Panel builders who buy our smaller switchgear want a three-pole moulded-case circuit breaker for 80 A feeders to pumps and machines. Fixed settings are fine, and nobody needs earth-leakage protection. It should hold 84 A for two hours, trip within two hours at 104 A, and trip at once at 800 A, give or take 20%. Supply is 50 Hz, mostly 400 V with some 690 V. Work to IEC 60947-2: 800 V insulation, 8 kV impulse, 25 kA breaking at 400 V and 6 kA at 690 V.

It has to go on plates that are already drilled: four M4 socket or cheese-head screws on 30 x 129 mm. Cables are 25 mm2 with M8 lugs, palms up to 17 mm wide, three at 30 mm pitch at each end, rows 132 mm apart. Keep within 170 x 105 mm and 100 mm deep over the handle, 1.4 kg, and 25 W for all three poles at 80 A. Switching should take no more than 60 N at the handle and resetting no more than 100 N, and it must survive a 120 N shove. The handle has to show on, off and tripped. It must trip even if someone holds the handle, and must not rest at off with a welded contact. Put a test button on the front, send the arc gas away from the operator, and make it last 10,000 operations.

We'd make 100,000 a year and can't spend more than about €15 each at the factory gate. We're an ordinary switchgear firm: machining, presses, moulding, welding and brazing, plating and an assembly hall, plus the usual outside founders, extruders, spring makers, sinterers, insulation cutters and fastener houses.

## Design

## What the numbers ask for

There are four hard cases: 80 A for hours in a closed box, a slow overload only 20 A above the current it must hold, a 25 kA fault, and a 120 N shove on the handle. For 8 kV and 800 V, I take 8 mm clearance and 12.5 mm creepage between poles from the standard. With poles at 30 mm pitch, every wall and metal edge has to share that room.

## Choosing the layout

| Question | Chosen | Alternative and why it loses |
|---|---|---|
| Breaking the current | One swinging arm per pole | Two breaks per pole need 12 contact tips instead of 6. Half of them bear silver, which is dear against €15. |
| Sensing overload | Bimetal beside a heater strap | Current straight through a 7 x 1 mm bimetal, 44 mm long at 1.1 µΩm, makes 80² x 6.9 mΩ = 44 W per pole. The limit is 25 W for three. |
| | | Electronics need current transformers and a board, which a fixed setting doesn't justify at this cost. |
| Moving the contacts | Sprung toggle | With a plain lever, a slow hand draws a slow arc. |
| Case material | Thermoset | Nylon moulds faster, but it melts near an arc. |

## The current path

Line straps and load terminals are 15 x 2.5 mm copper: 80/37.5 = 2.1 A/mm². The 3 mm arm has about 18 mm² left at its pin hole, so 4.4 A/mm² over a few millimetres. Two 10 mm² braids connect each arm to its heater.

The heater is 10 x 1.5 mm nickel silver, about 50 mm long: 0.77 mΩ, or 4.9 W at 80 A. Three make 15 W. I estimate 20 W for the whole breaker.

The line strap doubles back under its fixed tip, so current there runs against the current in the arm. On a fault the two repel, and the arm can lift about 5 mm before the mechanism moves. The same field drives the arc into eight notched steel plates at 4 mm pitch. Gas leaves through a baffle and a paper flap at the line end, not at the front.

## A toggle that the hand cannot slow

Two main springs run from the handle yoke to the toggle's knee. Each has 1.5 mm wire, 6 mm mean diameter and 13.5 coils: 17.7 N/mm. Closed, each is stretched 5.4 mm and pulls 95 N. Once their line crosses the upper link, the knee snaps over.

The crossbar turns 32° and opens a gap of about 15.4 mm. After touch the arm turns back 10° against the crossbar, which gives 18.5 x sin 10° = 3.2 mm of overtravel at the tip. The contact spring then holds about 11 N (26 N x 8/18.5).

Two demands shape the linkage:

- **Handle held at on.** The freed cradle flies up, and the upper links' sloped flanks strike a fixed stop pin, which folds the toggle.
- **Welded pole.** The knee passes behind the handle's pivot only after the contacts part. Until then the springs send the handle back to on.

## Three ways to trip

A hooked latch holds the cradle, and a trip bar across all poles holds the latch. The bar lets go after 6°. Three things can turn it:

- the bimetal, through a calibration screw;
- an armature pulled toward a steel yoke round the heater;
- the test button.

The armature's return spring sets the 800 A pick-up by its preload of 26°.

## Keeping live metal covered

The mechanism is live with the middle pole, so the handle, crossbar, trip bar and button are all insulating. Lapped walls of base and cover separate the poles. Thirteen screws enter from the back, and all are live. Seven heads lie under 2.3 mm of epoxy, which also locks them; the six at the terminals sit 9 mm deep. A fibre sheet covers them all.

## Materials and processes at 100,000 a year

The volume pays for moulds and progressive dies, and the cost limit needs them. I keep machining to taps, reamed seats and drilled pin holes.

| Pieces | Material | Process | What it asks |
|---|---|---|---|
| Base, cover, handle, arc shields | BMC | Compression moulding | 0.6° draft on the main walls |
| Crossbar, trip bar | Bakelite | Compression moulding; the bar over its steel catch | Parting on the axis |
| Button, side blanks | PA6-GF30 V0 | Injection moulding | Gates on hidden faces |
| Straps, terminals, arms | Copper ETP | Stamping, silver plating | Bends clear of holes |
| Heaters; bimetals | Nickel silver; clad strip | Stamping | Extruded collars for threads |
| Frame sides, handle yoke | S355 | Progressive die, zinc | Pin seats in the yoke reamed after bending |
| Links, magnet parts, arc plates, runners | DC01 | Stamping; zinc, runners nickel | Flat blanks or simple bends |
| Cradle, latch, catch | 16MnCr5 | Blanking, case hardening | Hard sliding faces |
| Riveted and arm pins; knee pin | C10C; 16MnCr5 | Cold heading | Soft tails for riveting |
| Sleeves | S235, brass C260 | Sawn tube | Square ends |
| Contact tips | AgSnO2, tungsten-copper | Pressing and sintering | Flat brazing face |
| Back sheet, cheeks, baffles; flaps | Vulcanised fibre; aramid paper | Steel-rule die | Flat outlines, wide webs |
| Springs | Spring steel | Coiling and bending | Load checks |
| Screw seals | Epoxy | Poured in place | Base lying back upward |

Bought parts are the screws, nuts, washers, rivets, clips, dowels and braid, all in standard sizes.

## Putting it together

1. Braze the tips and runners, slide in the arc shields and stake the arc chutes. Weld the braids to bare heaters and arms, then add the magnet yokes, load terminals, bimetals and armatures.
2. Pin the arms and lower links to the crossbar.
3. Rivet the mechanism between its frame sides, with the handle already on the yoke and its pointers inked white.
4. Load the base from above: nuts, straps, chutes, crossbar with its releases. Screw the straps, terminals and heaters down from the back. Then lay in the trip bar and the mechanism, screw down the frame, hook the main springs to the knee and add the latch spring.
5. Add the calibration screws, baffles and flaps. Calibrate with the cover off.
6. Ink the cover's raised marks black, fit the cover, pour the seals, glue on the back sheet, add the terminal screws and test.

## Check against the brief

| Target | Verdict |
|---|---|
| 84 A hold, 104 A trip | To be tested. I estimate 1.55 and 2.37 mm of bimetal travel, with tripping at 1.8 to 2.3 mm. The window is narrow, so every pole needs its screw set. |
| 800 A ±20% | To be tested. Three degrees on the spring's leg moves the estimate between 700 and 930 A. The air gap's tolerance comes on top and is still to be worked out. |
| 800 V, 8 kV | To be tested. The shortest path between poles is estimated at 11.5 mm clearance and 12.7 mm creepage, with almost no creepage to spare. Mould tolerances must be added up before the tools are cut. |
| 25 kA at 400 V, 6 kA at 690 V | To be tested. |
| Fixing, lugs | Met: 30 x 129 mm; M8 at 30 mm pitch, rows 132 mm apart, bays 17.6 mm wide at the lug for 17 mm palms. |
| Size | Met: 150 x 91 x 87 mm over the handle, within 170 x 105 x 100 mm. |
| Mass | Met: 1.19 kg against 1.4 kg. |
| 25 W | To be tested; estimate 20 W. Tungsten-copper oxidises in air, so measure again after the endurance run; above 25 W, the moving tips need a silver alloy. |
| 60 N switching, 100 N reset | To be tested; estimates 32 N and 46 N. Reset rises to about 80 N if the grease dries out. |
| 120 N shove | To be tested. If the cradle jams during reset, the hardened 3 mm reset pin takes about 260 N in the middle of a 22.6 mm span: 260 x 22.6/4 = 1.5 N·m, or 550 MPa. The one small handle screw could see 120 x 24.7/6 = 490 N if the saddle's sides gave no help. Its hold in the BMC is not yet worked out; if too weak, the handle needs a larger screw. |
| On, off, tripped | To be tested. On and tripped are only 8.5° apart, about 9 mm at the handle's tip, too little to read from the handle's position alone. Raised marks therefore stand on both sides of the window: a bar for on, a triangle for tripped and a ring for off. Their ink isn't in the model yet. A pointer on each flank of the handle ends just above their level, where on and tripped are 45 x (sin 14.5° - sin 6°) = 6.6 mm apart and each mark is 2.4 mm long. The cover has to pass over the handle, so the pointers stand out less than 1 mm. Before release a reading trial must show that nobody takes on for tripped and touches a live feeder. |
| Trip with handle held; welded contact | Provided for in the linkage; to be tested. |
| Test button, gas direction | Button met: it stands 2 mm proud of the front. Gas to be tested: the vents face the line end, but the terminal bays there are open to the front. If gas turns forward, they need a shroud, which isn't modelled. |
| 10,000 operations | To be tested. The main springs' hooks are the weak spot, at an estimated 70% of the wire's strength during the snap. That is high for repeated bending: calculate their fatigue life first, and if it is short, reduce the stretch and check that the springs still close the contacts. Thicker wire alone would raise the stress, as the stretch stays the same. |
| €15 | Not costed, so still open: pieces and assembly must be priced before release. Six tips, no electronics, moulded and stamped parts, and standard hardware serve it. |

design.py (build123d, millimetres) builds the pieces and their assembly, and ends with product, the parts list, where each made piece names the folder of its shop programs. Its other words: bodies: what moves as one, the first standing still; joins: how the copies of a body hold; joints: a tree, each at 0 in the pose drawn; after: joints that move first; flexible: thin and springy; stops: copies that meet at the end of a range; loops: pins that close a linkage; followers: pushed along until they touch; springs: their two ends; order: each copy with the way it comes from, and how far; show: about six seconds of the product at work; stands: false if it is held, hung or bolted down; mounted: what a wall, door or bench holds; in_place: wound, tied or threaded where it sits; limbs: a latch, tab or flap that bends as part of its piece; yearly: how many are made in a year; spec: the ratings, loads, sizes and flows of such a product; tools: tool points with their payload; harnesses: wires and cables with their ends, holds and runs, cut to length. Part 1 of 2:

FILE: design.py
"""Three-pole moulded-case circuit breaker, 80 A, thermal-magnetic. It stands tripped; the line end is +x."""
from math import acos, atan2, cos, degrees, dist, radians, sin, tan

from build123d import *


# Case
LENGTH, WIDTH = 150, 91
END, SIDE = LENGTH / 2, WIDTH / 2
SEAM, SHOULDER, DECK, BEZEL = 41, 60.5, 67.5, 71
DECK_X, BEZEL_X, LABEL_X, LABEL_Y = (-46, 41.5), (-25.5, 24), (-28.5, 30.5), (12, 43.8)
BEZEL_HALF, WINDOW_X, WINDOW_Y = 11, 16.5, 7.5
MARK_Y, MARK_HALF, MARK_H = 9, 1.2, 0.4  # raised marks for on, tripped and off
REBATE_X, REBATE_Y = 71, 44
PITCH = 30
POLES, BOTH = (-PITCH, 0, PITCH), (-1, 1)
BAY_X, BAY_HALF, BAY_FLOOR = 58.4, 9, 23
MOUNT_X, MOUNT_Y, MOUNT_D, MOUNT_BORE = 64.5, 15, 4.5, 7.7  # panel face: M4 screws on 30 x 129
GROOVE_Y = 16.4  # dovetails for phase barriers
SHROUD_HOLE = (59.7, 42.3)
BORE_SCREWS, POCKET_SCREW, SCREW_SEAT = ((50, 15), (-53.3, 15)), (50.3, 41), 53
BLANK_X, BLANK_W, BLANK_H, PANEL_W, PANEL_Y = 3.7, 18, 9, 51, 44.9
SHEET_HALF, SHEET_T, SHEET_GAP, RECESS = 42.5, 0.8, 0.3, 1
BACK_PAD_X, BACK_PADS = (9, 42), ((-10, 10), (19.6, 37.2))
DRAFT, WALL, FLOOR, PIT, LAP = 0.6, 2.5, 7.5, 3, 6
ROOM_HALF, POLE_WALL, ROOM_SIDE, DUCT_HALF = 14.3, 2, 41.8, 8.1
ROOMS = ((-ROOM_HALF, ROOM_HALF), (ROOM_HALF + POLE_WALL, ROOM_SIDE))
TRIP_ROOM, WORKS_ROOM, CHUTE_ROOM, INNER_END, BAY_TONGUE = (-48, -34.4), (-32.2, 19.9), (21.7, 46.3), 51.7, (-56.1, -54.2)
LAPS = (((-28, 46), (16.5, 18.2)), ((17.2, 46), (40.1, 41.6)))  # tongues of the cover along the pole and side walls
SPIGOT_D, SPIGOT_H = 5.6, 7  # sleeves the line end's cover screws across the seam

# Current path
TERMINAL_X, PAD_Z, PAD_W, PAD_END, LUG_HOLE = 66, 21, 15, 8.5, 8.4  # terminal face: M8 cable lugs, with 10 of room for the palm
STRAP_T, STRAP_R = 2.5, 2
STRAP_DROP, LOOP_X, LOOP_LEG, PAD_SCREW_X = 15, 28, 13, 56.3
LOAD_RUN, LOAD_RISE = 13.7, 14
TIP_X, TIP = 32, (7, 5, 1.5)
LOOP_TOP = PIT + 2 * (STRAP_T + STRAP_R)
HEATER_X, HEATER_T, HEATER_R, HEATER_W, HEATER_H = -46.7, 1.5, 1.2, 10, 31.5
HEATER_FOOT, HEATER_LAP, HEATER_SCREW = 14.3, 10, 7
HEATER_GAP = TERMINAL_X - LOAD_RUN + HEATER_X
RIVETS = (6.3, 11.5)  # above the floor
BIMETAL_W, BIMETAL_T, BIMETAL_Z, ADJUST_Z, BEND = 7, 1, (3.3, 47), 43.5, 4
BRAID_ARM, BRAID_X, BRAID_L = (-13.5, -0.5), -35, 36

# Mechanism, as (x, z) with the contacts closed; angles turn the top toward +x. Pins, latch faces and the reset ramp are greased.
# The knee passes behind the pivot only once the contacts have parted, so a welded pole sends the handle back to ON.
PIVOT, DRUM_R = (0, 28.5), 41
KNOB = ((5.3, 6.3, 39.5), (3.6, 5.6, 58.7))  # half length, half width and radius at root and top
POINTER, POINTER_TOP = [(-1.6, 5), (1.6, 5), (0.5, 7), (-0.5, 7)], 45  # narrow enough for the window to pass over it
SKIRT_X, SKIRT_Z, SKIRT_T, WING_X, WING_R, WING_T = 27.5, 29.8, 2, 19.2, 37, 1.8
SKIRT = ((8.9, DRUM_R), (9.3, WING_R + 1.5), (10.8, WING_R), (13.6, WING_R), (13.8, 25))  # half width and radius; the wings roof the live yoke
ON, TRIPPED, RESET = 14.5, 6, -15
SHAFT, CRANK, OPENING, WIPE, BLOW_OFF = (-4.5, 13), (18, 7), 32, 10, 17
CRADLE, HANGER, STOP, NOSE, THROW, OVERRUN = (12.7, 39.1), (-0.5, 51.7), (15.6, 50.5), (-23.3, 31.5), 23.5, 1.5
LATCH, BITE, STEP, HOOK_SLOPE, LATCH_OUT, BEAK = (-27, 24), 1.1, 1.4, 12, -9, (-2.5, 16.7)
BAR, BAR_D, BAR_OUT, PADDLE = (-38.5, SEAM), 6, 15, 1.2
LATCH_SEAT, BAR_SEAT = (1.5, 22.2), (PADDLE, 5.3)
HINGE, PULL_IN, ARMATURE_X = (-39.3, 19.5), 10, 3.2
UPPER_LINK, LOWER_LINK, LINK_T, UPPER_W, LOWER_W = 21.7, 13.3, 1.2, 7.4, 6.2
KICK_SLOPE, KICK_FLANK, KICK_GAP = 35, (-7, 7.8), 0.6  # on a trip the upper links' flanks strike the stop pin, which folds the toggle even with the handle held
UPPER_Y, LOWER_Y, SPRING_Y = 1.7, 5.25, 6.75
KNEE_HALF, SEAT_D, ANCHOR_X = 9, 2.5, -3  # pins of the main springs
YOKE_HALF, YOKE_T, YOKE_R, YOKE_TOP, YOKE_X, RESET_PIN = 10.7, 1.2, 1, 34, (-11, 7.5), (-11.5, 25.5)
FRAME_HALF, FRAME_T, FRAME_R, FEET_X, FOOT_W, FOOT_Y, FOOT_END = 12, 1.5, 1.2, (-28, -16), 7, 6.9, 3
MAGNET_HALF, MAGNET_T, MAGNET_R, SHIM_T = 6, 2, 1, 0.3  # washers keep the yoke from shunting the heater
MAGNET_BACK = HEATER_X - SHIM_T - MAGNET_T - HINGE[0]
ARMATURE_HALF, ARMATURE_T, ARMATURE_R = 8.3, 1.5, 0.8
LEVER_T, ARM_T, NECK_D, BLOCK_HALF, HEEL = 2, 3, 11, 6, (-13, -2)
PIN_D, TAIL_D, STOP_D, STOP_TAIL, HEAD_OVER, HEAD_H = 4, 3, 6, 4.5, 1, 0.5
PLAY, TIGHT = 0.1, 0.02  # the plating and the m6 dowel add up to 0.02 to a press fit
POCKET, ARM_UNDER, ARM_TAIL, ARM_REST = (10, -7.8), -5, -14, 6.5  # contact spring from the shaft, arm from its pin
ARM_PIN = ((5, -BLOCK_HALF - 1, -BLOCK_HALF), (TAIL_D, -BLOCK_HALF, BLOCK_HALF + 2))  # diameter, from, to
ARM_GROOVES = [(SEAT_D, BLOCK_HALF, BLOCK_HALF + 0.5)]
KNEE_PIN = ((PIN_D, LINK_T / 2 + PLAY - LOWER_Y, LOWER_Y - LINK_T / 2 - PLAY), (TAIL_D, -KNEE_HALF, KNEE_HALF))
KNEE_GROOVES = [(SEAT_D, s * SPRING_Y - 0.7, s * SPRING_Y + 0.7) for s in BOTH]
SLEEVE, ARMATURE_SLEEVE = (5.2, 0.5, 10.8), (3.2, 0.5, 9.5)  # outside, wall, length
BUTTON, BUTTON_D, BUTTON_TOP = (-34.2, 18.6), 5.7, 69.5
BUTTON_SEAT, BUTTON_TRAVEL, BUTTON_FLAT = 57.5, 1.9, 0.8

# Arc control
CHUTE_X, CHUTE_L, CHUTE_H, CHEEK_T = 34, 23.6, 41, 1
PLATES, PLATE_PITCH, PLATE_Z, PLATE_T, PLATE_HALF = 8, 4, 8, 1.2, 8.2
TABS, TAB_W, TAB_HOLE, STAKE_W, STAKE_H = (-7.1, 1.9), 2.9, 3.2, 4, 0.6
RUNNER_L, RUNNER_W, SHIELD_T, SHIELD_H = 9.3, 8, 1.7, 14
BAFFLE_X, BAFFLE_Z, BAFFLE_W, BAFFLE_H, BAFFLE_T, FLAP_T, VENT_TOP = 54.2, 23.7, 19.8, 26.3, 1.5, 0.3, 55.5
BAFFLE_SLOT = (BAFFLE_X - 0.2, BAFFLE_X + BAFFLE_T + FLAP_T + 0.3)


def turn(p, angle, about=(0, 0)):
    x, z, a = p[0] - about[0], p[1] - about[1], radians(angle)
    return about[0] + x * cos(a) + z * sin(a), about[1] - x * sin(a) + z * cos(a)


def plus(p, q, k=1):
    return p[0] + k * q[0], p[1] + k * q[1]


def lean(p, q):
    return degrees(atan2(q[0] - p[0], q[1] - p[1]))


def knee(hanger, pin):
    d = dist(hanger, pin)
    fold = degrees(acos((d * d + UPPER_LINK**2 - LOWER_LINK**2) / (2 * d * UPPER_LINK)))
    return plus(hanger, turn((0, UPPER_LINK), lean(hanger, pin) + fold))


def xyz(p, y=0):
    return p[0], y, p[1]


def at(p, angle=0, y=0):
    return Location(xyz(p, y), (0, angle, 0))


# The linkage as it stands tripped, and the knee's place when it is on
PIN_ON = plus(SHAFT, CRANK)
PIN_AT, HANGER_AT = turn(PIN_ON, -OPENING, SHAFT), turn(HANGER, THROW, CRADLE)
KNEE_AT, KNEE_ON = knee(HANGER_AT, PIN_AT), knee(HANGER, PIN_ON)
FORK_LEAN = lean(KNEE_AT, HANGER_AT)
ANCHOR_AT = plus(PIVOT, turn((ANCHOR_X, YOKE_TOP + SEAT_D / 2), TRIPPED))
MAIN_WIRE, EYE_R = 1.5, 3
HOOK_AT = plus(KNEE_AT, turn((0, -SEAT_D / 2 - MAIN_WIRE), lean(KNEE_AT, ANCHOR_AT)))
POCKET_AT = plus(SHAFT, turn(POCKET, -OPENING))
LATCH_SEAT_AT = plus(LATCH, turn(plus(LATCH_SEAT, (-0.45, 0)), LATCH_OUT))
BAR_SEAT_AT = plus(BAR, turn(plus(BAR_SEAT, (0.8, 0)), BAR_OUT))

# Springs: wire, outside, active coils, free length, fitted length
MAIN_SPRING = (MAIN_WIRE, 2 * EYE_R + MAIN_WIRE, 13.5, 32.5, round(dist(KNEE_AT, ANCHOR_AT) + SEAT_D + 2 * MAIN_WIRE, 1))
CONTACT_SPRING = (0.8, 5.6, 4.5, 12.3, 10.6)
LATCH_SPRING = (0.35, 4.4, 7, 15, round(dist(BAR_SEAT_AT, LATCH_SEAT_AT), 1))
BUTTON_SPRING = (0.4, 5.2, 5, 11, 8)
COIL_WIRE, COIL_R, COIL_PITCH, COIL_TURNS, COIL_Y, COIL_PRELOAD = 0.6, 1.6, 0.7, 2, -5.65, 26  # armature spring; its preload sets the pick-up at 800 A
COIL_LEGS = ((12, 6.5), (-45, 6.48))  # lean and length
COIL_WRAP = 360 * COIL_TURNS + 180 - COIL_LEGS[0][0] + COIL_LEGS[1][0]
COIL_L = COIL_PITCH * COIL_WRAP / 360

# Outlines: corners (x, y, radius); holes (x, y, diameter)
ARM_SEAT = [turn((x, POCKET[1] + CONTACT_SPRING[4] - CRANK[1]), -WIPE) for x in (-11.5, -5)]  # square to the contact spring
ARM_OUTLINE = [(ARM_TAIL, ARM_UNDER, 1), *[(*p, 2) for p in ARM_SEAT], (22.2, ARM_UNDER, 0.4), (23.2, 2.7, 2), (8, 2.7, 4), (0, 4.3, 4), (-7, 1.4, 4), (ARM_TAIL, 1.4, 1.5)]
_arm = lean(CRADLE, HANGER)
_half = turn(plus(STOP, CRADLE, -1), -THROW - _arm)[0] - STOP_D / 2
_top = dist(CRADLE, HANGER) + _half
_low, _mid, _high = (turn(plus(plus(PIVOT, turn(RESET_PIN, TRIPPED + f * (RESET - TRIPPED))), CRADLE, -1), f * (THROW + OVERRUN) - THROW) for f in (0, 0.5, 1))
_nose, _heel, _ramp = plus(NOSE, CRADLE, -1), (2.1, -5.9), -(TAIL_D + PLAY) / 2
CRADLE_OUTLINE = [(_half / tan(radians(45 + _arm / 2)), -_half, 4), (-26, -_half, 2), (-30, -13.5, 1.5), (*plus(_nose, _heel), 1),
                  _nose, (_nose[0] + STEP, _nose[1]), (_nose[0] + STEP, _nose[1] + 1), (-32, 5.5, 2),  # the latch overruns, so the catch drops in
                  (*plus(_high, turn((_ramp - 2.8, 1.8), lean(_mid, _high))), 1), (*plus(_high, turn((_ramp, 1.8), lean(_mid, _high))), 1),
                  plus(_mid, turn((_ramp, 0), lean(_low, _high))), (*plus(_low, turn((_ramp, -2), lean(_low, _mid))), 1.5),  # reset ramp
                  (-17, 6.5, 2), (*turn((-_half, _top), _arm), 4), (*turn((_half, _top), _arm), 4)]
CRADLE_HOLES = [(0, 0, PIN_D + PLAY), (*plus(HANGER, CRADLE, -1), PIN_D + PLAY)]
_hook, _ride = plus(NOSE, LATCH, -1), turn(plus(turn(plus(NOSE, _heel, 0.6), THROW, CRADLE), LATCH, -1), -LATCH_OUT)
_face, (_sx, _sz) = turn((1, 0), -HOOK_SLOPE), LATCH_SEAT  # the sloped face throws the latch off even when dry
LATCH_OUTLINE = [(-4.2, -4.2, 4), (4.2, -4.2, 4), (4.2, 2, 2), (*plus(_hook, _face, -0.6), 0.3), plus(_hook, _face, BITE), (4.8, 14.5, 5), (*plus(_ride, (0.03, 0)), 0.5),
                 (3.4, _sz + 2.2, 1), (_sx, _sz + 2.2), (_sx, _sz + 1), (_sx - 2, _sz + 1, 0.8), (_sx - 2, _sz - 1, 0.8), (_sx, _sz - 1), (_sx, _sz - 3.1, 0.5),  # spring spigot
                 (BEAK[0], _sz - 3.1, 0.5), BEAK, (1.2, BEAK[1] + 0.7, 0.5), (-0.5, 7, 5), (-4.2, 2, 4)]
_front = turn(plus(STOP, PIVOT, -1), -ON)[0] - STOP_D / 2
YOKE_LEG = [(YOKE_X[0], 30, 1), (-15.3, 28, 3), (-15.3, 22, 3), (-3.4, -3.9, 3.5), (3.6, -3.9, 3.5), (_front, 21, 3), (_front, 27.5, 2), (YOKE_X[1], 30, 1)]
YOKE_HOLES = [(0, 0, PIN_D + PLAY), (*RESET_PIN, TAIL_D - TIGHT)]
HOOK_SLOT = (8.4, 2)  # each spring's eye comes up through the yoke to the anchor pin
SINK_X, SINK_HOLE, SINK_D = 1.5, 2.4, 3.8  # handle screw
FRAME_HOLES = [(*STOP, STOP_TAIL), *[(*p, TAIL_D) for p in (CRADLE, LATCH, PIVOT)]]
MAGNET_LEG = [(2.7, -3, 2.4), turn((ARMATURE_X, 3.6), -PULL_IN), (turn((ARMATURE_X, 12.6), -PULL_IN)[0], 13, 0.5)]
MAGNET_TONGUE = [(4, -3, 0.8), (4, -9.8, 1), (-4, -9.8, 1), (-4, -3, 0.8)]
MAGNET_HOLES = [(0, FLOOR + z - HINGE[1], 2.1) for z in RIVETS]
ARMATURE_EAR, ARMATURE_WING, _pole = 3, 9, MAGNET_HALF + MAGNET_T  # the wings rest low on the base's ribs, for creepage to the live frame
ARMATURE_SIDE = [(6, 3, 0.6), (6, 4.6, 0.6), (11, 4.6, 0.6), (11, ARMATURE_WING, 1), (_pole, ARMATURE_WING, 1), (_pole, 13.5, 1)]
PAD = [(PAD_END - 2, -PAD_W / 2, 1.5), (PAD_END, -5.8, 1.2), (PAD_END, 5.8, 1.2), (PAD_END - 2, PAD_W / 2, 1.5)]
PAD_HOLES = [(0, 0, LUG_HOLE), (PAD_SCREW_X - TERMINAL_X, 0, 3)]
_reach = LATCH[0] + BEAK[0] - BAR[0] - 0.15
CATCH_T, CATCH_HOLES, CATCH_OUTLINE = 1.2, [(1, 0, 1.6)], [(-1.5, -3, 0.6), (_reach, -3, 0.6), (_reach, 3, 0.6), (-1.5, 3, 0.6)]
FLAP_OUTLINE = [(s * x, y) for s in (1, -1) for x, y in ((BAFFLE_W / 2, 0), (BAFFLE_W / 2, 7), (8.2, 7), (8.2, VENT_TOP - BAFFLE_Z - 0.3))[::s]]
BAFFLE_HOLES = [(x, y, 4) for x in (-3.6, 3.6) for y in (6.6, 13.8, 21)]
CHEEK_HOLES = [(x * (-1) ** k, PLATE_Z + k * PLATE_PITCH, TAB_HOLE) for k in range(PLATES) for x in TABS]
BIMETAL_HOLES = [(0, z, 2.1) for z in RIVETS]
SHEET_OUTLINE = [(x, s * y) for s in (1, -1) for x, y in ((END - 0.5, 10), (END - 3.5, 10), (END - 3.5, 19), (END - 0.5, 19), (END - 0.5, SHEET_HALF), (0.5 - END, SHEET_HALF))[::s]]
SHEET_HOLES = [(x, y, 11.3) for x in (-MOUNT_X, MOUNT_X) for y in (-MOUNT_Y, MOUNT_Y)]


def oblong(x0, x1, y0, y1, r=0):
    return [(x0, y0, r), (x1, y0, r), (x1, y1, r), (x0, y1, r)]


SHEET_WINDOWS = [oblong(BACK_PAD_X[0] - SHEET_GAP, BACK_PAD_X[1] + SHEET_GAP, y0 - SHEET_GAP, y1 + SHEET_GAP) for y0, y1 in (*BACK_PADS, [-y for y in BACK_PADS[1][::-1]])]
CHEEK_OUTLINE = oblong(-CHUTE_L / 2, CHUTE_L / 2, 0, CHUTE_H, 1)
BAFFLE_OUTLINE = oblong(-BAFFLE_W / 2, BAFFLE_W / 2, 0, BAFFLE_H, 0.5)
BIMETAL_OUTLINE = oblong(-BIMETAL_W / 2, BIMETAL_W / 2, *BIMETAL_Z, 1)
RUNNER_OUTLINE = oblong(0, RUNNER_L, -RUNNER_W / 2, RUNNER_W / 2, 1)
_boss = [(LOWER_W / 2, -LOWER_W / 2, 3), (LOWER_W / 2, 1.1, 2.5), (2.2, 2.6, 2)]  # the waist clears the springs' coils
LOWER_OUTLINE = [(s * x, z, r) for s in BOTH for x, z, r in [*_boss, *[(x, LOWER_LINK - z, r) for x, z, r in _boss[::-1]]][::s]]
LOWER_HOLES = [(0, z, TAIL_D + PLAY) for z in (0, LOWER_LINK)]
_eye, _fork = UPPER_W / 2, (PIN_D + PLAY) / 2
_lug = plus(turn(plus(CRADLE, KNEE_ON, -1), -lean(KNEE_ON, HANGER)), (-SLEEVE[0] / 2, 0))  # meets the cradle's sleeve just before the toggle is straight
_stop = turn(plus(STOP, KNEE_AT, -1), -FORK_LEAN)
_kicker = [(*plus(_stop, turn((-STOP_D / 2 - KICK_GAP, v), -KICK_SLOPE)), 1.5) for v in KICK_FLANK]
UPPER_OUTLINE = [(_fork, _fork, 2), (_fork, -2.2, 0.6), (_eye - 0.2, -2.2, 0.8), (_lug[0], _lug[1] - 1.2, 2), (_lug[0], _lug[1] + 2, 2),
                 *_kicker, (-_eye, UPPER_LINK + _eye, 3.6), (-_eye, -2.2, 0.9), (-_fork, -2.2, 0.6), (-_fork, _fork, 2)]
BACK_SCREWS = [(HEATER_X + HEATER_SCREW, y) for y in POLES] + [(x, y) for y in (-FOOT_Y, FOOT_Y) for x in FEET_X]
PAD_SCREWS = [(x, y) for x in (PAD_SCREW_X, -PAD_SCREW_X) for y in POLES]
M3_SCREW, M3_SEAT, M3_BORE, COLLAR, ADJUST_COLLAR = (3, 5, 5.6, 2.4), FLOOR - 1.8, 6.2, 1.3, 0.8
PAD_SCREW, PAD_SEAT = (3, 12, 5.6, 2.4), 11.4
UP = (Align.CENTER, Align.CENTER, Align.MIN)
DOWN = (Align.CENTER, Align.CENTER, Align.MAX)
CUT = Mode.SUBTRACT


def frame_outline(sole):
    """A frame side: its foot reaches down to sole, its front leg stands on the floor, and a hook at the back holds the trip bar down."""
    a, b = FEET_X[0] - FOOT_W / 2, FEET_X[1] + FOOT_W / 2
    x, z = (v + NECK_D / 2 + 0.3 for v in SHAFT)
    r = BAR_D / 2 + PLAY
    hook = [(*plus(BAR, turn((u, v), FORK_LEAN)), k) for u, v, k in ((-r - 3, r + 3.5, 5), (-r - 3, -1.5, 1), (-r, -1.5, 0.8), (-r, r, 3), (r, r, 3), (r, -1.5, 0.8))]
    return [(a, sole, 1), (b, sole, 1), (b, z, 4), (x, z, 5), (x, FLOOR, 1), (11, FLOOR, 1), (17.5, 30, 3), (17.5, 40, 3), (20.6, 55, 3), (11, 55, 3), (6, 40, 3),
            (-4, 34, 3), (-20, 34, 3), (-28, 43, 3), *hook, (a, 34, 2)]


def arc_plate_outline(end_w, end_h):
    """A notched plate with two tabs a side; the tabs end end_w wide and end_h beyond the cheek."""
    out = PLATE_HALF + CHEEK_T
    half = [(TAB_W / 2, PLATE_HALF), *([(TAB_W / 2, out), (end_w / 2, out)] if end_w > TAB_W else []), (end_w / 2, out + end_h)]
    tabs = [(x + s * dx, y) for x in TABS[::-1] for s in (1, -1) for dx, y in half[::s]]
    return [(10.5, PLATE_HALF, 0.6), *tabs, (-11, PLATE_HALF, 1), (-11, 4.3, 1), (2, 3.6, 2), (7, 0.8, 1), (2, -3.6, 2), (-11, -4.3, 1), (-11, -PLATE_HALF, 1),
            *[(-x, -y) for x, y in tabs], (10.5, -PLATE_HALF, 0.6)]


def sketch(corners, holes=()):
    area = sum(a[0] * b[1] - a[1] * b[0] for a, b in zip(corners, [*corners[1:], corners[0]]))
    with BuildSketch() as s:
        Polygon(*[c[:2] for c in corners[::1 if area > 0 else -1]], align=None)
        for x, y, *r in corners:
            if any(r):
                fillet(s.vertices().sort_by_distance((x, y, 0))[0], r[0])
        for x, y, d in holes:
            with Locations((x, y)):
                Circle(d / 2, mode=CUT)
    return s.sketch


def across(corners, width, holes=(), y=0, mode=Mode.ADD):
    """A side view (x, z), extruded both ways from y."""
    return extrude(Plane.XZ.offset(-y) * sketch(corners, holes), width / 2, both=True, mode=mode)


def channel(half, t, r, back, tip):
    """Section of a U: the outside of its web at back, its legs reaching to tip."""
    inner = back + (t if tip > back else -t)
    return [(s * u, v, k) for s in (1, -1) for u, v, k in ((half + t, back, r + t), (half + t, tip, 0), (half, tip, 0), (half, inner, r))[::s]]


def paired(solid, z0, z1, mode):
    """Stands a moulded feature on z0, toward z1, on both sides of the middle plane."""
    solid = Pos(0, 0, z0) * (solid if z1 > z0 else solid.mirror(Plane.XY))
    add([solid, solid.mirror(Plane.XZ)] if solid.center().Y > 1 else solid, mode=mode)


def drafted(corners, z0, z1, mode=Mode.ADD):
    paired(extrude(sketch(corners), abs(z1 - z0), taper=DRAFT, mode=Mode.PRIVATE), z0, z1, mode)


def block(xs, ys, z0, z1, mode=Mode.ADD, r=0):
    drafted(oblong(*xs, *ys, r), z0, z1, mode)


def cone(x, y, d, z0, z1, mode=CUT):
    h = abs(z1 - z0)
    paired(Pos(x, y) * Solid.make_cone(d / 2, d / 2 - h * tan(radians(DRAFT)), h), z0, z1, mode)


def span(middle, half):
    return middle - half, middle + half


def case_plan(bays):
    quarter = [(BAY_X, BAY_HALF, 3), (END, BAY_HALF, 1.8), (END, PITCH - BAY_HALF, 1.8), (BAY_X, PITCH - BAY_HALF, 3), (BAY_X, PITCH + BAY_HALF, 3),
               (END, PITCH + BAY_HALF, 1.2)] * bays + [(END, REBATE_Y, 1), (REBATE_X, REBATE_Y, 0.3), (REBATE_X, SIDE, 1)]
    return [(sx * x, sy * y, r) for sx, sy in ((1, 1), (-1, 1), (-1, -1), (1, -1)) for x, y, r in quarter[::sx * sy]]


def dovetail(end):
    return [(end * x, GROOVE_Y + y) for x, y in ((END - 4, -2.1), (END + 0.5, -1.2), (END + 0.5, 1.2), (END - 4, 2.1))]


def base_body():
    """The base with all that is formed from its back and sides."""
    with BuildPart() as p:
        drafted(case_plan(False), SEAM, 0)
        block(span(0, END + 1), span(0, SHEET_HALF + SHEET_GAP), 0, RECESS, CUT)
        for ys in BACK_PADS:
            block(BACK_PAD_X, ys, RECESS, 0)
        block(span(BLANK_X, PANEL_W / 2 + 0.4), (PANEL_Y - 0.4, SIDE + 2), 0, SEAM + 1, CUT)
        block((END - 3.4, END + 2), (10.3, 13.4), 0, SEAM - 2, CUT)  # creepage grooves
        for end in (1, -1):
            drafted(dovetail(end), 0, SEAM + 1, CUT)
            cone(end * MOUNT_X, MOUNT_Y, 7.5, 0, 14)
        for x, y in BORE_SCREWS:
            cone(x + (2 if x > 0 else -1), y, 7, 0, 26)  # coring
        for x, y in BACK_SCREWS:
            cone(x, y, M3_BORE, 0, M3_SEAT)
        for x, y in PAD_SCREWS:
            cone(x, y, M3_BORE, 0, PAD_SEAT)
    return p.part


def make_base():
    with BuildPart() as p:
        add(base_body())
        for ys in ROOMS:
            block(TRIP_ROOM, ys, SEAM, FLOOR + 8, CUT)
            block(WORKS_ROOM, ys, SEAM, FLOOR, CUT, 0.8)
            block(CHUTE_ROOM, ys, SEAM, FLOOR + 4, CUT, 0.8)
        for y in POLES[1:]:
            block((-INNER_END, 0), span(y, 9.5), SEAM, FLOOR, CUT, 1)
            block((SHAFT[0] - 7, INNER_END), span(y, DUCT_HALF), SEAM, PIT, CUT)
            block(span(CHUTE_X, CHUTE_L / 2 + 0.15), span(y, PLATE_HALF + CHEEK_T + 0.15), FLOOR + 4, FLOOR, CUT)
            block((CHUTE_X, TERMINAL_X - STRAP_DROP + STRAP_R + 0.3), span(y, DUCT_HALF), SEAM, PAD_Z - STRAP_R, CUT)
            block((CHUTE_X, BAFFLE_X + 1), span(y, DUCT_HALF), SEAM, BAY_FLOOR, CUT)
            block(BAFFLE_SLOT, span(y, BAFFLE_W / 2 + 0.3), SEAM, BAFFLE_Z, CUT)
            for end, inner in ((1, BAFFLE_X), (-1, INNER_END - 2)):  # terminal bay, pad seat, nut trap
                block(sorted((end * inner, end * (END + 2))), span(y, BAY_HALF), SEAM, BAY_FLOOR, CUT)
                drafted([(end * x, y + s * v) for s in (1, -1) for x, v in ((INNER_END - 2, 7.7), (72.7, 7.7), (74.4, 6.2), (END + 2, 6.2))[::s]], BAY_FLOOR + 1, PAD_Z, CUT)
                drafted([plus((end * TERMINAL_X, y), turn((0, 7.7), a)) for a in range(0, 360, 60)], PAD_Z, PAD_Z - 7, CUT)
                cone(end * TERMINAL_X, y, 9, PAD_Z, PAD_Z - 15)
        for x, y in PAD_SCREWS:
            cone(x, y, 3.4, PAD_Z, PAD_SEAT - 1)
        for x, y in BACK_SCREWS:
            cone(x, y, 3.4, FLOOR, 0)
        for x in (-MOUNT_X, MOUNT_X):
            cone(x, MOUNT_Y, MOUNT_BORE, SEAM, 20)
            cone(x, MOUNT_Y, MOUNT_D + 0.1, 20, 13)
        for x, y in (*BORE_SCREWS, POCKET_SCREW):
            if x > 0:
                cone(x, y, SPIGOT_D, SEAM, SEAM + SPIGOT_H, Mode.ADD)
                cone(x, y, 3.15, SEAM + SPIGOT_H, SEAM)
            cone(x, y, 2.5, SEAM, SEAM - 11.5)
        # Bearings and stops of crossbar and trip bar
        r = NECK_D / 2 + PLAY
        across([(SHAFT[0] - r - 0.3, SEAM + 1), (SHAFT[0] - r + 0.05, SHAFT[1] - r, r - PLAY), (SHAFT[0] + r - 0.05, SHAFT[1] - r, r - PLAY), (SHAFT[0] + r + 0.3, SEAM + 1)], PITCH + 6, mode=CUT)
        with Locations(xyz(BAR)):
            Cylinder(BAR_D / 2 + PLAY, PITCH + 6, rotation=(90, 0, 0), mode=CUT)
        heel = plus(SHAFT, turn(HEEL, -OPENING))
        block((heel[0] - 4, SHAFT[0]), (16.7, 23), FLOOR, heel[1], CUT)
        block((heel[0] + 1.5, SHAFT[0] + 10), (16.7, 23), FLOOR, PIT, CUT)
        block((TRIP_ROOM[0] - 1, BAR[0] - 4.5), (15, 20), FLOOR + 7, BAR[1] - PADDLE)
        for ys, z in ((ROOMS[0], BAR[1] - 9), ((ROOMS[1][0], 22), BAR[1] - 4)):
            block((TRIP_ROOM[1] - 1, WORKS_ROOM[0] + 2), ys, SEAM, z, CUT)
        block((WORKS_ROOM[1] - 2, CHUTE_ROOM[0] + 2), ROOMS[1], SEAM, SEAM - LAP - 0.3, CUT)  # the cover's laps pass over these ribs
        # Accessory wire exits
        block(span(BLANK_X, BLANK_W / 2 + 4), (ROOM_SIDE - 1.7, ROOM_SIDE + 1), FLOOR - 1, SEAM)
        block(span(BLANK_X, BLANK_W / 2), (ROOM_SIDE - 3, SIDE + 1), SEAM, SEAM - BLANK_H, CUT)
        block(span(BLANK_X, BLANK_W / 2 + 1.8), (PANEL_Y - 2.9, PANEL_Y - 1.3), SEAM, SEAM - BLANK_H, CUT)
        for x in span(BLANK_X, 22.2):
            block(span(x, 1.4), (PANEL_Y - 1.5, SIDE + 1), SEAM, SEAM - 9.5, CUT)
    return p.part


def cover_body():
    """The cover with all that is formed from its front and sides."""
    with BuildPart() as p:
        drafted(case_plan(True), SEAM, DECK)
        for x, end in zip(DECK_X, (-1, 1)):
            across([(x, DECK + 1), (x + end * 0.6, SHOULDER), (end * (END + 1), SHOULDER), (end * (END + 1), DECK + 1)], WIDTH + 2, mode=CUT)
        fillet([e for z in (SHOULDER, DECK) for e in p.edges().filter_by_position(Axis.Z, z - 0.01, z + 0.01) if z == DECK or e.length < 60], 0.6)
        block(BEZEL_X, span(0, BEZEL_HALF), DECK, BEZEL, r=1)
        fillet(p.edges().group_by(Axis.Z)[-1], 0.5)
        block(span(0, WINDOW_X), span(0, WINDOW_Y), BEZEL, DECK - WALL - 1, CUT)
        # Marks where the handle's pointers stand: a bar for on, a triangle for tripped, a ring for off
        on, tripped, off = [turn((0, POINTER_TOP), a)[0] for a in (ON, TRIPPED, RESET + OVERRUN)]
        block(span(on, MARK_HALF), span(MARK_Y, 0.35), BEZEL, BEZEL + MARK_H)
        drafted([(tripped - MARK_HALF, MARK_Y + MARK_HALF), (tripped, MARK_Y - MARK_HALF), (tripped + MARK_HALF, MARK_Y + MARK_HALF)], BEZEL, BEZEL + MARK_H)
        cone(off, MARK_Y, 2 * MARK_HALF, BEZEL, BEZEL + MARK_H, Mode.ADD)
        cone(off, MARK_Y, MARK_HALF, BEZEL + MARK_H, BEZEL)
        block(LABEL_X, LABEL_Y, DECK, DECK - 0.3, CUT)
        for end in (1, -1):
            drafted(dovetail(end), SHOULDER + 1, SEAM - 1, CUT)
            cone(end * MOUNT_X, MOUNT_Y, 8.5, SHOULDER, SHOULDER - 3.5)
            cone(end * MOUNT_X, MOUNT_Y, MOUNT_BORE, SHOULDER, SEAM - 1)
            cone(end * SHROUD_HOLE[0], SHROUD_HOLE[1], 2.5, SHOULDER, SHOULDER - 6)
        for x, y in BORE_SCREWS:
            cone(x, y, 6.8, SHOULDER, SCREW_SEAT)
        block(span(POCKET_SCREW[0], 4.4), (POCKET_SCREW[1] - 4.4, SIDE + 8), SHOULDER + 1, SCREW_SEAT - 1.5, CUT, 4.3)
        with Locations((*BUTTON, DECK)):
            Cone(BUTTON_D / 2 + 0.05, BUTTON_D / 2 + 0.2, DECK - BUTTON_SEAT, align=DOWN, mode=CUT)
    return p.part


def make_cover():
    with BuildPart() as rooms:
        for ys in ROOMS:
            block((TRIP_ROOM[0], CHUTE_ROOM[1] - 1.7), ys, SEAM, SHOULDER - WALL, r=0.8)
            block((DECK_X[0] + WALL, DECK_X[1] - WALL), ys, SEAM, DECK - WALL)
            block(CHUTE_ROOM, ys, SEAM, FLOOR + CHUTE_H + 0.2)
        for y in POLES[1:]:
            block((BAY_TONGUE[1] + 0.1, 0), span(y, 9.5), SEAM, SHOULDER - WALL, r=1)
            block((CHUTE_X, BAY_X), span(y, 6.5), SEAM, BAFFLE_Z + BAFFLE_H - 1.5)
            block((CHUTE_X, BAFFLE_X - WALL), span(y, 4.8), SEAM, SHOULDER - WALL, r=1)
            block(BAFFLE_SLOT, span(y, BAFFLE_W / 2 + 0.3), SEAM, BAFFLE_Z + BAFFLE_H + 0.2)
            block((BAFFLE_X + BAFFLE_T - 0.3, BAY_X + 3), span(y, BAY_HALF - 0.1), SEAM, VENT_TOP)  # vent mouth
        block(span(CHUTE_X + 5, 1.2), span(0, SIDE), DECK, FLOOR + CHUTE_H + 0.2, CUT)  # rib over the chutes
        block((LAPS[0][0][0] - 0.3, CHUTE_ROOM[1] + 1), (PITCH / 2, LAPS[0][1][1] + 0.3), DECK, SEAM, CUT)  # thicker walls carry the laps
        block((LAPS[1][0][0] - 0.3, CHUTE_ROOM[1] + 1), (LAPS[1][1][0] - 0.3, SIDE), DECK, SEAM, CUT)
        for end in BOTH:  # lips over the handle's skirt
            block(span(end * (WINDOW_X + 3), 2.5), span(0, PITCH / 2), DECK, DECK - 2 * WALL, CUT)
        with Locations((*BUTTON, DECK)):
            Cone(4.3, 4.5, DECK - BUTTON_SEAT + 2, align=DOWN, mode=CUT)
    with BuildPart() as vault:
        add(at(PIVOT) * drum(0.25))
        block(span(0, WINDOW_X + 7), span(0, PITCH), DECK - 2 * WALL - 1, BEZEL, Mode.INTERSECT)
    with BuildPart() as p:
        add(cover_body())
        add([rooms.part, vault.part], mode=CUT)
        # Tongues that shut the crossbar's bearings and the load bays, and lap the pole walls
        block(span(SHAFT[0], NECK_D / 2 + 0.15), span(ROOM_HALF + POLE_WALL / 2, POLE_WALL / 2 - 0.05), SEAM, SHAFT[1] + 3.5)
        block(span(SHAFT[0], NECK_D / 2 + 0.15), span(ROOMS[1][0], 1), SEAM, SHAFT[1] + 10)
        block(span(SHAFT[0], NECK_D / 2 + 4), (LAPS[0][1][0], LAPS[0][1][1] + 0.25), SEAM, SHAFT[1] + 10)
        for y in POLES[1:]:
            block(BAY_TONGUE, span(y, BAY_HALF - 0.2), SEAM, PAD_Z + STRAP_T + 0.4)
        for xs, ys in LAPS:
            block(xs, ys, SEAM, SEAM - LAP)
        for centre, d in ((BAR, BAR_D), (SHAFT, NECK_D)):
            with Locations(xyz(centre)):
                Cylinder(d / 2 + PLAY, PITCH + 6, rotation=(90, 0, 0), mode=CUT)
        for x, y in (*BORE_SCREWS, POCKET_SCREW):
            cone(x, y, 3.5, SEAM, SCREW_SEAT + 1)
            if x > 0:
                cone(x, y, SPIGOT_D + 0.3, SEAM, SEAM + SPIGOT_H + 0.3)
        with Locations((*BUTTON, BUTTON_SEAT)):
            Cylinder(1.55, 2, align=DOWN, mode=CUT)
            with Locations((-BUTTON_FLAT - PLAY - 0.5, 0)):
                Box(1, 3, 2, align=DOWN)
    return p.part


def drum(gap=0):
    return Solid.revolve(Plane.YZ * sketch([(s * y, r) for s in BOTH for y, r in [*[plus(c, (gap, gap)) for c in SKIRT], (ROOM_HALF, 0)][::s]]).face(), 360, Axis.Y).rotate(Axis.Y, 180)


def handle_body():
    with BuildPart() as knob:
        across([(s * x, z) for s in BOTH for x, y, z in KNOB[::s]], PITCH)
        extrude(Plane.YZ * sketch([(s * y, z) for s in BOTH for x, y, z in KNOB[::s]]), PITCH, both=True, mode=Mode.INTERSECT)
        fillet(knob.edges() - knob.edges().group_by(Axis.Z)[0], 0.8)
    with BuildPart() as p:
        add(drum())
        block(span(0, SKIRT_X), span(0, PITCH), SKIRT_Z, DRUM_R + 1, Mode.INTERSECT)
        for end in BOTH:
            block(sorted((end * WING_X, end * DRUM_R)), (SKIRT[1][0] - 0.1, PITCH), DRUM_R, SKIRT_Z - 1, CUT)
        add(knob.part)
        drafted(POINTER, DRUM_R - 0.5, POINTER_TOP)
    return p.part


def make_handle():
    with BuildPart() as hollow:
        Cylinder(DRUM_R - SKIRT_T, PITCH, rotation=(90, 0, 0))
        block(span(0, DRUM_R), span(0, WINDOW_Y), SKIRT_Z - 1, DRUM_R, Mode.INTERSECT)
        Cylinder(WING_R - WING_T, PITCH, rotation=(90, 0, 0))
        block((YOKE_X[0] - 1.6, YOKE_X[1] + 1.6), span(0, PITCH), DRUM_R, YOKE_TOP - YOKE_T, CUT)  # saddle on the yoke
        block((YOKE_X[0] - 0.15, YOKE_X[1] + 0.15), span(0, FRAME_HALF + PLAY), SKIRT_Z, YOKE_TOP)
        block(span(ANCHOR_X, SEAT_D / 2 + PLAY), span(0, KNEE_HALF + 0.2), YOKE_TOP, YOKE_TOP + SEAT_D + PLAY)
        block(span(ANCHOR_X, HOOK_SLOT[0] / 2), span(SPRING_Y, HOOK_SLOT[1] / 2), YOKE_TOP, YOKE_TOP + SEAT_D + MAIN_WIRE + 0.8)
    with BuildPart() as p:
        add(handle_body())
        add(hollow.part, mode=CUT)
        cone(SINK_X, 0, 1.9, YOKE_TOP, YOKE_TOP + 9)
    return p.part


def make_button():
    clip = BUTTON_SEAT - 2 - BUTTON_TOP
    shoulder = BUTTON_SEAT + BUTTON_TRAVEL - BUTTON_TOP
    tip = BAR[1] + PADDLE + 0.5 - BUTTON_TOP
    with BuildPart() as p:
        revolve(Plane.XZ * sketch([(0, 0), (BUTTON_D / 2, 0, 0.6), (BUTTON_D / 2, -4), (1.9, -4), (1.9, shoulder), (1.4, shoulder), (1.4, clip), (0.95, clip), (0.95, clip - 0.55),
                                   (1.4, clip - 0.55), (1.4, tip), (0, tip)]), Axis.Z)
        # A flat keys the stem, whose bevelled tip bears far out on the trip bar's finger
        across([(-2, shoulder), (-BUTTON_FLAT, shoulder), (-BUTTON_FLAT, tip + 1.5), (0.9, tip), (0.9, tip - 1), (-2, tip - 1)], BUTTON_D, mode=CUT)
    return p.part


def make_side_blank():
    w, h = BLANK_W / 2 - 0.3, BLANK_H - 0.1
    with BuildPart() as p:
        extrude(sketch(oblong(-w - 1.8, w + 1.8, 0, h, 0.5)), -1.3)
        extrude(sketch([(-w, 1.3, 1), (-3.5, 1.3), (-3.5, 3.2, 1), (3.5, 3.2, 1), (3.5, 1.3), (w, 1.3, 1), (w, h), (-w, h)]), 1.4)
    return p.part


def make_back_sheet():
    with BuildPart() as p:
        extrude(sketch(SHEET_OUTLINE, SHEET_HOLES), SHEET_T)
        for window in SHEET_WINDOWS:
            extrude(sketch(window), SHEET_T, mode=CUT)
    return p.part


def wafer(corners, y, half):
    """A side view with draft on both flanks, away from z = 0."""
    thin = half - 15 * tan(radians(DRAFT))
    with BuildPart() as p:
        across(corners, 2 * half + 2, y=y)
        extrude(Plane.YZ * sketch([(y - half, 0), (y - thin, -15), (y + thin, -15), (y + half, 0), (y + thin, 15), (y - thin, 15)]), 30, both=True, mode=Mode.INTERSECT)
    return p.part


def crossbar_body():
    nose = CRANK[0] + ARM_REST
    with BuildPart() as p:
        with Locations(*[(0, s * PITCH / 2, 0) for s in BOTH]):
            Cylinder(NECK_D / 2, PITCH - 2 * BLOCK_HALF + 1, rotation=(90, 0, 0))
        for y in POLES:
            add(wafer([(-5.8, 0), (-5.6, -9.6, 5), (14.5, -9.6, 1.5), (15.5, -2.5, 1.5), (nose - 0.1, -1.8, 1), (nose, 0), (nose - 0.2, 11.5, 5), (13.5, 11.5, 4),
                       (12.5, 3.2, 1), (-5.7, 3.2, 2)], y, BLOCK_HALF))
        for y in POLES[1:]:  # the braids pass over the bar
            block(span(0, 6), span(y, BLOCK_HALF + 2), 7, 3.2, CUT)
        for y in (-19.2, 19.2):  # creepage collars; their heels stop the opening
            add(wafer([(HEEL[0] - 0.1, 0), HEEL, (-8.5, -2.5, 3), (-6, -8.5, 4), (8.3, -8.5, 6), (8.5, 0), (8.3, 8.5, 6), (-6, 8.5, 5), (HEEL[0], 2)], y, 2.3))
    return p.part


def crossbar_moulding():
    """Spring pockets lie ahead of the bar, and the arm slots cut into its front."""
    rest = CRANK[1] + ARM_UNDER / cos(radians(WIPE)) - ARM_REST * tan(radians(WIPE))  # the open arm rests on the nose's front edge
    blown = CRANK[1] + turn(ARM_SEAT[0], -BLOW_OFF)[1]  # a fault current throws its tail down to here
    with BuildPart() as p:
        add(crossbar_body())
        for y in POLES[1:]:
            block((POCKET[0], PITCH), span(y, ARM_T / 2 + 0.3), 12, rest, CUT)
            block((CRANK[0] + ARM_TAIL - 1.2, CRANK[0]), span(y, ARM_T / 2 + 0.3), 12, blown, CUT)
            cone(POCKET[0], y, CONTACT_SPRING[1] + 0.8, 12, POCKET[1])
        block((POCKET[0], PITCH), (LOWER_Y - LINK_T / 2 - 0.2, BLOCK_HALF + 1), 12, 3.2, CUT)
    return p.part


def make_crossbar():
    with BuildPart() as p:
        add(crossbar_moulding())
        with Locations(xyz(CRANK)):
            Cylinder((TAIL_D + PLAY) / 2, WIDTH, rotation=(90, 0, 0), mode=CUT)
    return p.part


def trip_bar_body():
    """The trip bar lies with its paddles along x; +z faces the latch."""
    with BuildPart() as p:
        Cylinder(BAR_D / 2, 2 * PITCH + 10, rotation=(90, 0, 0))
        for y in POLES:
            extrude(sketch(oblong(-12.5, 9.5, y - 3, y + 3, 1)), PADDLE, both=True)
        for z in (7, -6.5):  # fingers for the button and the stops
            block(span(0, PADDLE + 0.05), (16.5, 20.2), 0, z)
        with Locations((-BAR_SEAT[1], 0, PADDLE)):
            Cone(1.3, 0.9, 2.4, align=UP)
    return p.part


def make_trip_bar():
    with BuildPart() as p:
        add(trip_bar_body())
        add(Rot(0, -90, 0) * make_catch(), mode=CUT)
    return p.part


def flat(corners, t, holes=()):
    with BuildPart() as p:
        extrude(sketch(corners, holes), t / 2, both=True)
    return p.part


def upright(corners, t, holes=()):
    with BuildPart() as p:
        across(corners, t, holes)
    return p.part


def make_catch():
    return flat(CATCH_OUTLINE, CATCH_T, CATCH_HOLES)


def make_arc_plate(end=(STAKE_W, STAKE_H)):
    return flat(arc_plate_outline(*end), PLATE_T)


def make_runner():
    return flat(RUNNER_OUTLINE, PLATE_T)


def make_shield():
    """Fills the line strap's loop and covers its lower leg and riser, so that the arc finds no root behind the plates."""
    end = TERMINAL_X - STRAP_DROP - STRAP_T - PLAY - LOOP_X
    with BuildPart() as p:
        block((0, end), span(0, PAD_W / 2), 0, PLAY - 2 * STRAP_R)
        fillet(p.edges().group_by(Axis.Z)[0].sort_by(Axis.X)[-1], STRAP_R)
        block((end - SHIELD_T, end), span(0, PAD_W / 2), 0, SHIELD_H)
    return p.part


def make_cheek():
    return upright(CHEEK_OUTLINE, CHEEK_T, CHEEK_HOLES)


def make_baffle():
    return upright(BAFFLE_OUTLINE, BAFFLE_T, BAFFLE_HOLES)


def make_flap():
    return upright(FLAP_OUTLINE, FLAP_T)


def make_bimetal():
    with BuildPart() as p:
        across(BIMETAL_OUTLINE, BIMETAL_T, BIMETAL_HOLES)
        with Locations(Location((0, -BIMETAL_T / 2, ADJUST_Z), (90, 0, 0))):
            Cylinder((2 + BIMETAL_T) / 2, ADJUST_COLLAR, align=UP)
            Hole(1, 2 * BIMETAL_T)
    return p.part


def make_arm():
    return upright(ARM_OUTLINE, ARM_T, [(0, 0, TAIL_D + PLAY)])


def make_cradle():
    return upright(CRADLE_OUTLINE, LEVER_T, CRADLE_HOLES)


def make_latch():
    return upright(LATCH_OUTLINE, LEVER_T, [(0, 0, PIN_D + PLAY)])


def make_upper_link():
    return upright(UPPER_OUTLINE, LINK_T, [(0, UPPER_LINK, TAIL_D)])


def make_lower_link():
    return upright(LOWER_OUTLINE, LINK_T, LOWER_HOLES)


def make_yoke():
    with BuildPart() as p:
        extrude(Plane.YZ * sketch(channel(YOKE_HALF, YOKE_T, YOKE_R, YOKE_TOP, -5)), 20, both=True)
        across([(YOKE_X[0], YOKE_TOP + 1), *YOKE_LEG, (YOKE_X[1], YOKE_TOP + 1)], PITCH, YOKE_HOLES, mode=Mode.INTERSECT)
        with BuildSketch(Plane.XY.offset(YOKE_TOP)):
            with Locations(*[(ANCHOR_X, s * SPRING_Y) for s in BOTH]):
                SlotOverall(*HOOK_SLOT)
        extrude(amount=-YOKE_T, mode=CUT)
        with Locations(at((SINK_X, YOKE_TOP - YOKE_T), 180)):
            CounterSinkHole(SINK_HOLE / 2, SINK_D / 2, 2 * YOKE_T, 90)
    return p.part


def make_frame_left():
    out, top = FRAME_HALF + FRAME_T, FLOOR + 5
    with BuildPart() as p:
        foot = [(FOOT_END, FLOOR), (out, FLOOR, FRAME_R + FRAME_T), (out, top), (FRAME_HALF, top), (FRAME_HALF, FLOOR + FRAME_T, FRAME_R), (FOOT_END, FLOOR + FRAME_T)]
        extrude(Plane.YZ.offset(FEET_X[0] - FOOT_W / 2) * sketch(foot), FEET_X[1] - FEET_X[0] + FOOT_W)
        across(frame_outline(top - 2), FRAME_T, FRAME_HOLES, out - FRAME_T / 2)
        fillet(p.edges().filter_by(Axis.Z).group_by(Axis.Y)[0], 1)
        with Locations(*[(x, FOOT_Y, FLOOR + FRAME_T) for x in FEET_X]):
            Cylinder((3 + FRAME_T) / 2, COLLAR, align=UP)
            Hole(1.5, 2 * FRAME_T)
    return p.part


def make_frame_right():
    return make_frame_left().mirror(Plane.XZ)


def make_line_strap():
    """The strap doubles back under its tip: the opposed currents throw the arm open and drive the arc into the plates."""
    t, r, low, drop, loop = STRAP_T, STRAP_R, PIT - PAD_Z, -STRAP_DROP, LOOP_X - TERMINAL_X
    with BuildPart() as p:
        with BuildSketch(Plane.XZ):
            with Locations((loop, low + t + r)):
                Circle(r + t)
                Circle(r, mode=CUT)
                Rectangle(LOOP_LEG, LOOP_LEG, align=(Align.MIN, Align.CENTER), mode=CUT)
            add(sketch(oblong(loop, loop + LOOP_LEG, low + t + 2 * r, low + 2 * (t + r))))
            add(sketch([(10, 0), (10, t), (drop - t, t, r + t), (drop - t, low + t, r), (loop, low + t), (loop, low), (drop, low, r + t), (drop, 0, r)]))
        extrude(amount=PAD_W, both=True)
        extrude(sketch([(-50, -PAD_W / 2), *PAD, (-50, PAD_W / 2)], PAD_HOLES), 20, both=True, mode=Mode.INTERSECT)
    return p.part


def make_load_terminal():
    t, r = STRAP_T, STRAP_R
    with BuildPart() as p:
        across([(10, 0), (10, t), (-LOAD_RUN, t, r), (-LOAD_RUN, LOAD_RISE), (-LOAD_RUN - t, LOAD_RISE), (-LOAD_RUN - t, 0, r + t)], PITCH)
        extrude(sketch([(-20, -PAD_W / 2), *PAD, (-20, PAD_W / 2)], PAD_HOLES), 20, both=True, mode=Mode.INTERSECT)
    return p.part

def make_heater():
    t, r, h, gap = HEATER_T, HEATER_R, HEATER_H, HEATER_GAP
    with BuildPart() as p:
        across([(HEATER_FOOT, 0), (HEATER_FOOT, t), (t, t, r), (t, h, r + t), (-gap - t, h, r + t), (-gap - t, h - HEATER_LAP), (-gap, h - HEATER_LAP), (-gap, h - t, r),
                (0, h - t, r), (0, 0, r + t)], HEATER_W)
        with Locations((HEATER_SCREW, 0, t)):
            Cylinder((3 + t) / 2, COLLAR, align=UP)
            Hole(1.5, 2 * t)
        with Locations(*[Location((t, 0, z), (0, 90, 0)) for z in RIVETS]):
            Hole(1.05, 2 * t)
    return p.part


def make_magnet_yoke():
    back = MAGNET_BACK
    with BuildPart() as p:
        extrude(sketch([(x, y, r) for y, x, r in channel(MAGNET_HALF, MAGNET_T, MAGNET_R, back, 5)]), 15, both=True)
        across([(back - 1, MAGNET_LEG[0][1]), *MAGNET_LEG, (back - 1, MAGNET_LEG[-1][1])], PITCH, [(0, 0, 2 - TIGHT)], mode=Mode.INTERSECT)
        extrude(Plane.YZ.offset(back) * sketch([(5, 0), (5, MAGNET_LEG[0][1]), *MAGNET_TONGUE, (-5, MAGNET_LEG[0][1]), (-5, 0)]), MAGNET_T)
        for y, z, d in MAGNET_HOLES:
            with Locations(at((back, z), 90, y)):
                Hole(d / 2, MAGNET_T)
    return p.part


def make_armature():
    with BuildPart() as p:
        extrude(sketch([(x, y, r) for y, x, r in channel(ARMATURE_HALF, ARMATURE_T, ARMATURE_R, ARMATURE_X + ARMATURE_T, -ARMATURE_EAR)]), ARMATURE_EAR, both=True)
        fillet(p.edges().filter_by(Axis.Y).group_by(Axis.X)[0], 2)
        Cylinder(1 + PLAY / 2, PITCH, rotation=(90, 0, 0), mode=CUT)
        face = [(s * y, z, r) for s in (1, -1) for y, z, r in [(7, 0, 0), (7, ARMATURE_EAR, 0), *ARMATURE_SIDE][::s]]
        extrude(Plane.YZ.offset(ARMATURE_X) * sketch(face), ARMATURE_T)
    return p.part


def make_tip():
    with BuildPart() as p:
        Box(*TIP, align=UP)
        fillet(p.edges().filter_by(Axis.Z), 0.8)
    return p.part


def turned(*steps):
    """A round piece from (diameter, from, to) steps along z."""
    with BuildPart() as p:
        for d, z0, z1 in steps:
            with Locations((0, 0, z0)):
                Cylinder(d / 2, z1 - z0, align=UP)
    return p.part


def shoulder_pin(half, t, d=PIN_D, tail=TAIL_D):
    out, head = half + t, tail + HEAD_OVER
    return turned((d, -half, half), (tail, -out, out), (head, out, out + HEAD_H), (head, -out - HEAD_H, -out))


def make_stop_pin():
    return shoulder_pin(FRAME_HALF, FRAME_T, STOP_D, STOP_TAIL)


def make_frame_pin():
    return shoulder_pin(FRAME_HALF, FRAME_T)


def make_link_pin():
    return shoulder_pin(UPPER_Y - LINK_T / 2, LINK_T)


def make_yoke_stud():
    return turned((PIN_D, YOKE_HALF - FRAME_HALF, 0), (TAIL_D, 0, FRAME_T), (TAIL_D + HEAD_OVER, FRAME_T, FRAME_T + HEAD_H))


def tube(outside, wall, length):
    with BuildPart() as p:
        Cylinder(outside / 2, length, align=UP)
        Hole(outside / 2 - wall)
    return p.part


def grooved(steps, grooves):
    with BuildPart() as p:
        add(turned(*steps))
        for d, z0, z1 in grooves:
            add(Pos(0, 0, z0) * tube(d + 2, 1, z1 - z0), mode=CUT)
    return p.part


def make_knee_pin():
    return grooved(KNEE_PIN, KNEE_GROOVES)


def make_arm_pin():
    return grooved(ARM_PIN, ARM_GROOVES)


def make_sleeve():
    return tube(*SLEEVE)


def make_armature_sleeve():
    return tube(*ARMATURE_SLEEVE)


def coil(wire, outside, coils, free, fitted):
    return tube(outside, wire, fitted)


def make_main_spring():
    wire, outside, _, _, fitted = MAIN_SPRING
    start = outside - 0.75 * wire
    with BuildPart() as p:
        add(Pos(0, 0, start) * tube(outside, wire, fitted - 2 * start))
        with Locations((0, 0, outside / 2), (0, 0, fitted - outside / 2)):
            Torus(EYE_R, wire / 2, rotation=(90, 0, 0))
    return p.part


def make_contact_spring():
    return coil(*CONTACT_SPRING)


def make_latch_spring():
    return coil(*LATCH_SPRING)


def make_button_spring():
    return coil(*BUTTON_SPRING)


def make_armature_spring():
    with BuildPart() as p:
        add(Location((0, -COIL_WIRE / 2 - 0.02, 0), (-90, 0, 0)) * tube(2 * COIL_R + COIL_WIRE + 0.04, COIL_WIRE + 0.04, COIL_L + COIL_WIRE + 0.04))
        for (angle, length), x, y in zip(COIL_LEGS, (COIL_R, -COIL_R), (0, COIL_L)):
            with Locations(at(turn((x, 0), angle), angle, y)):
                Cylinder(COIL_WIRE / 2, length, align=UP)
    return p.part
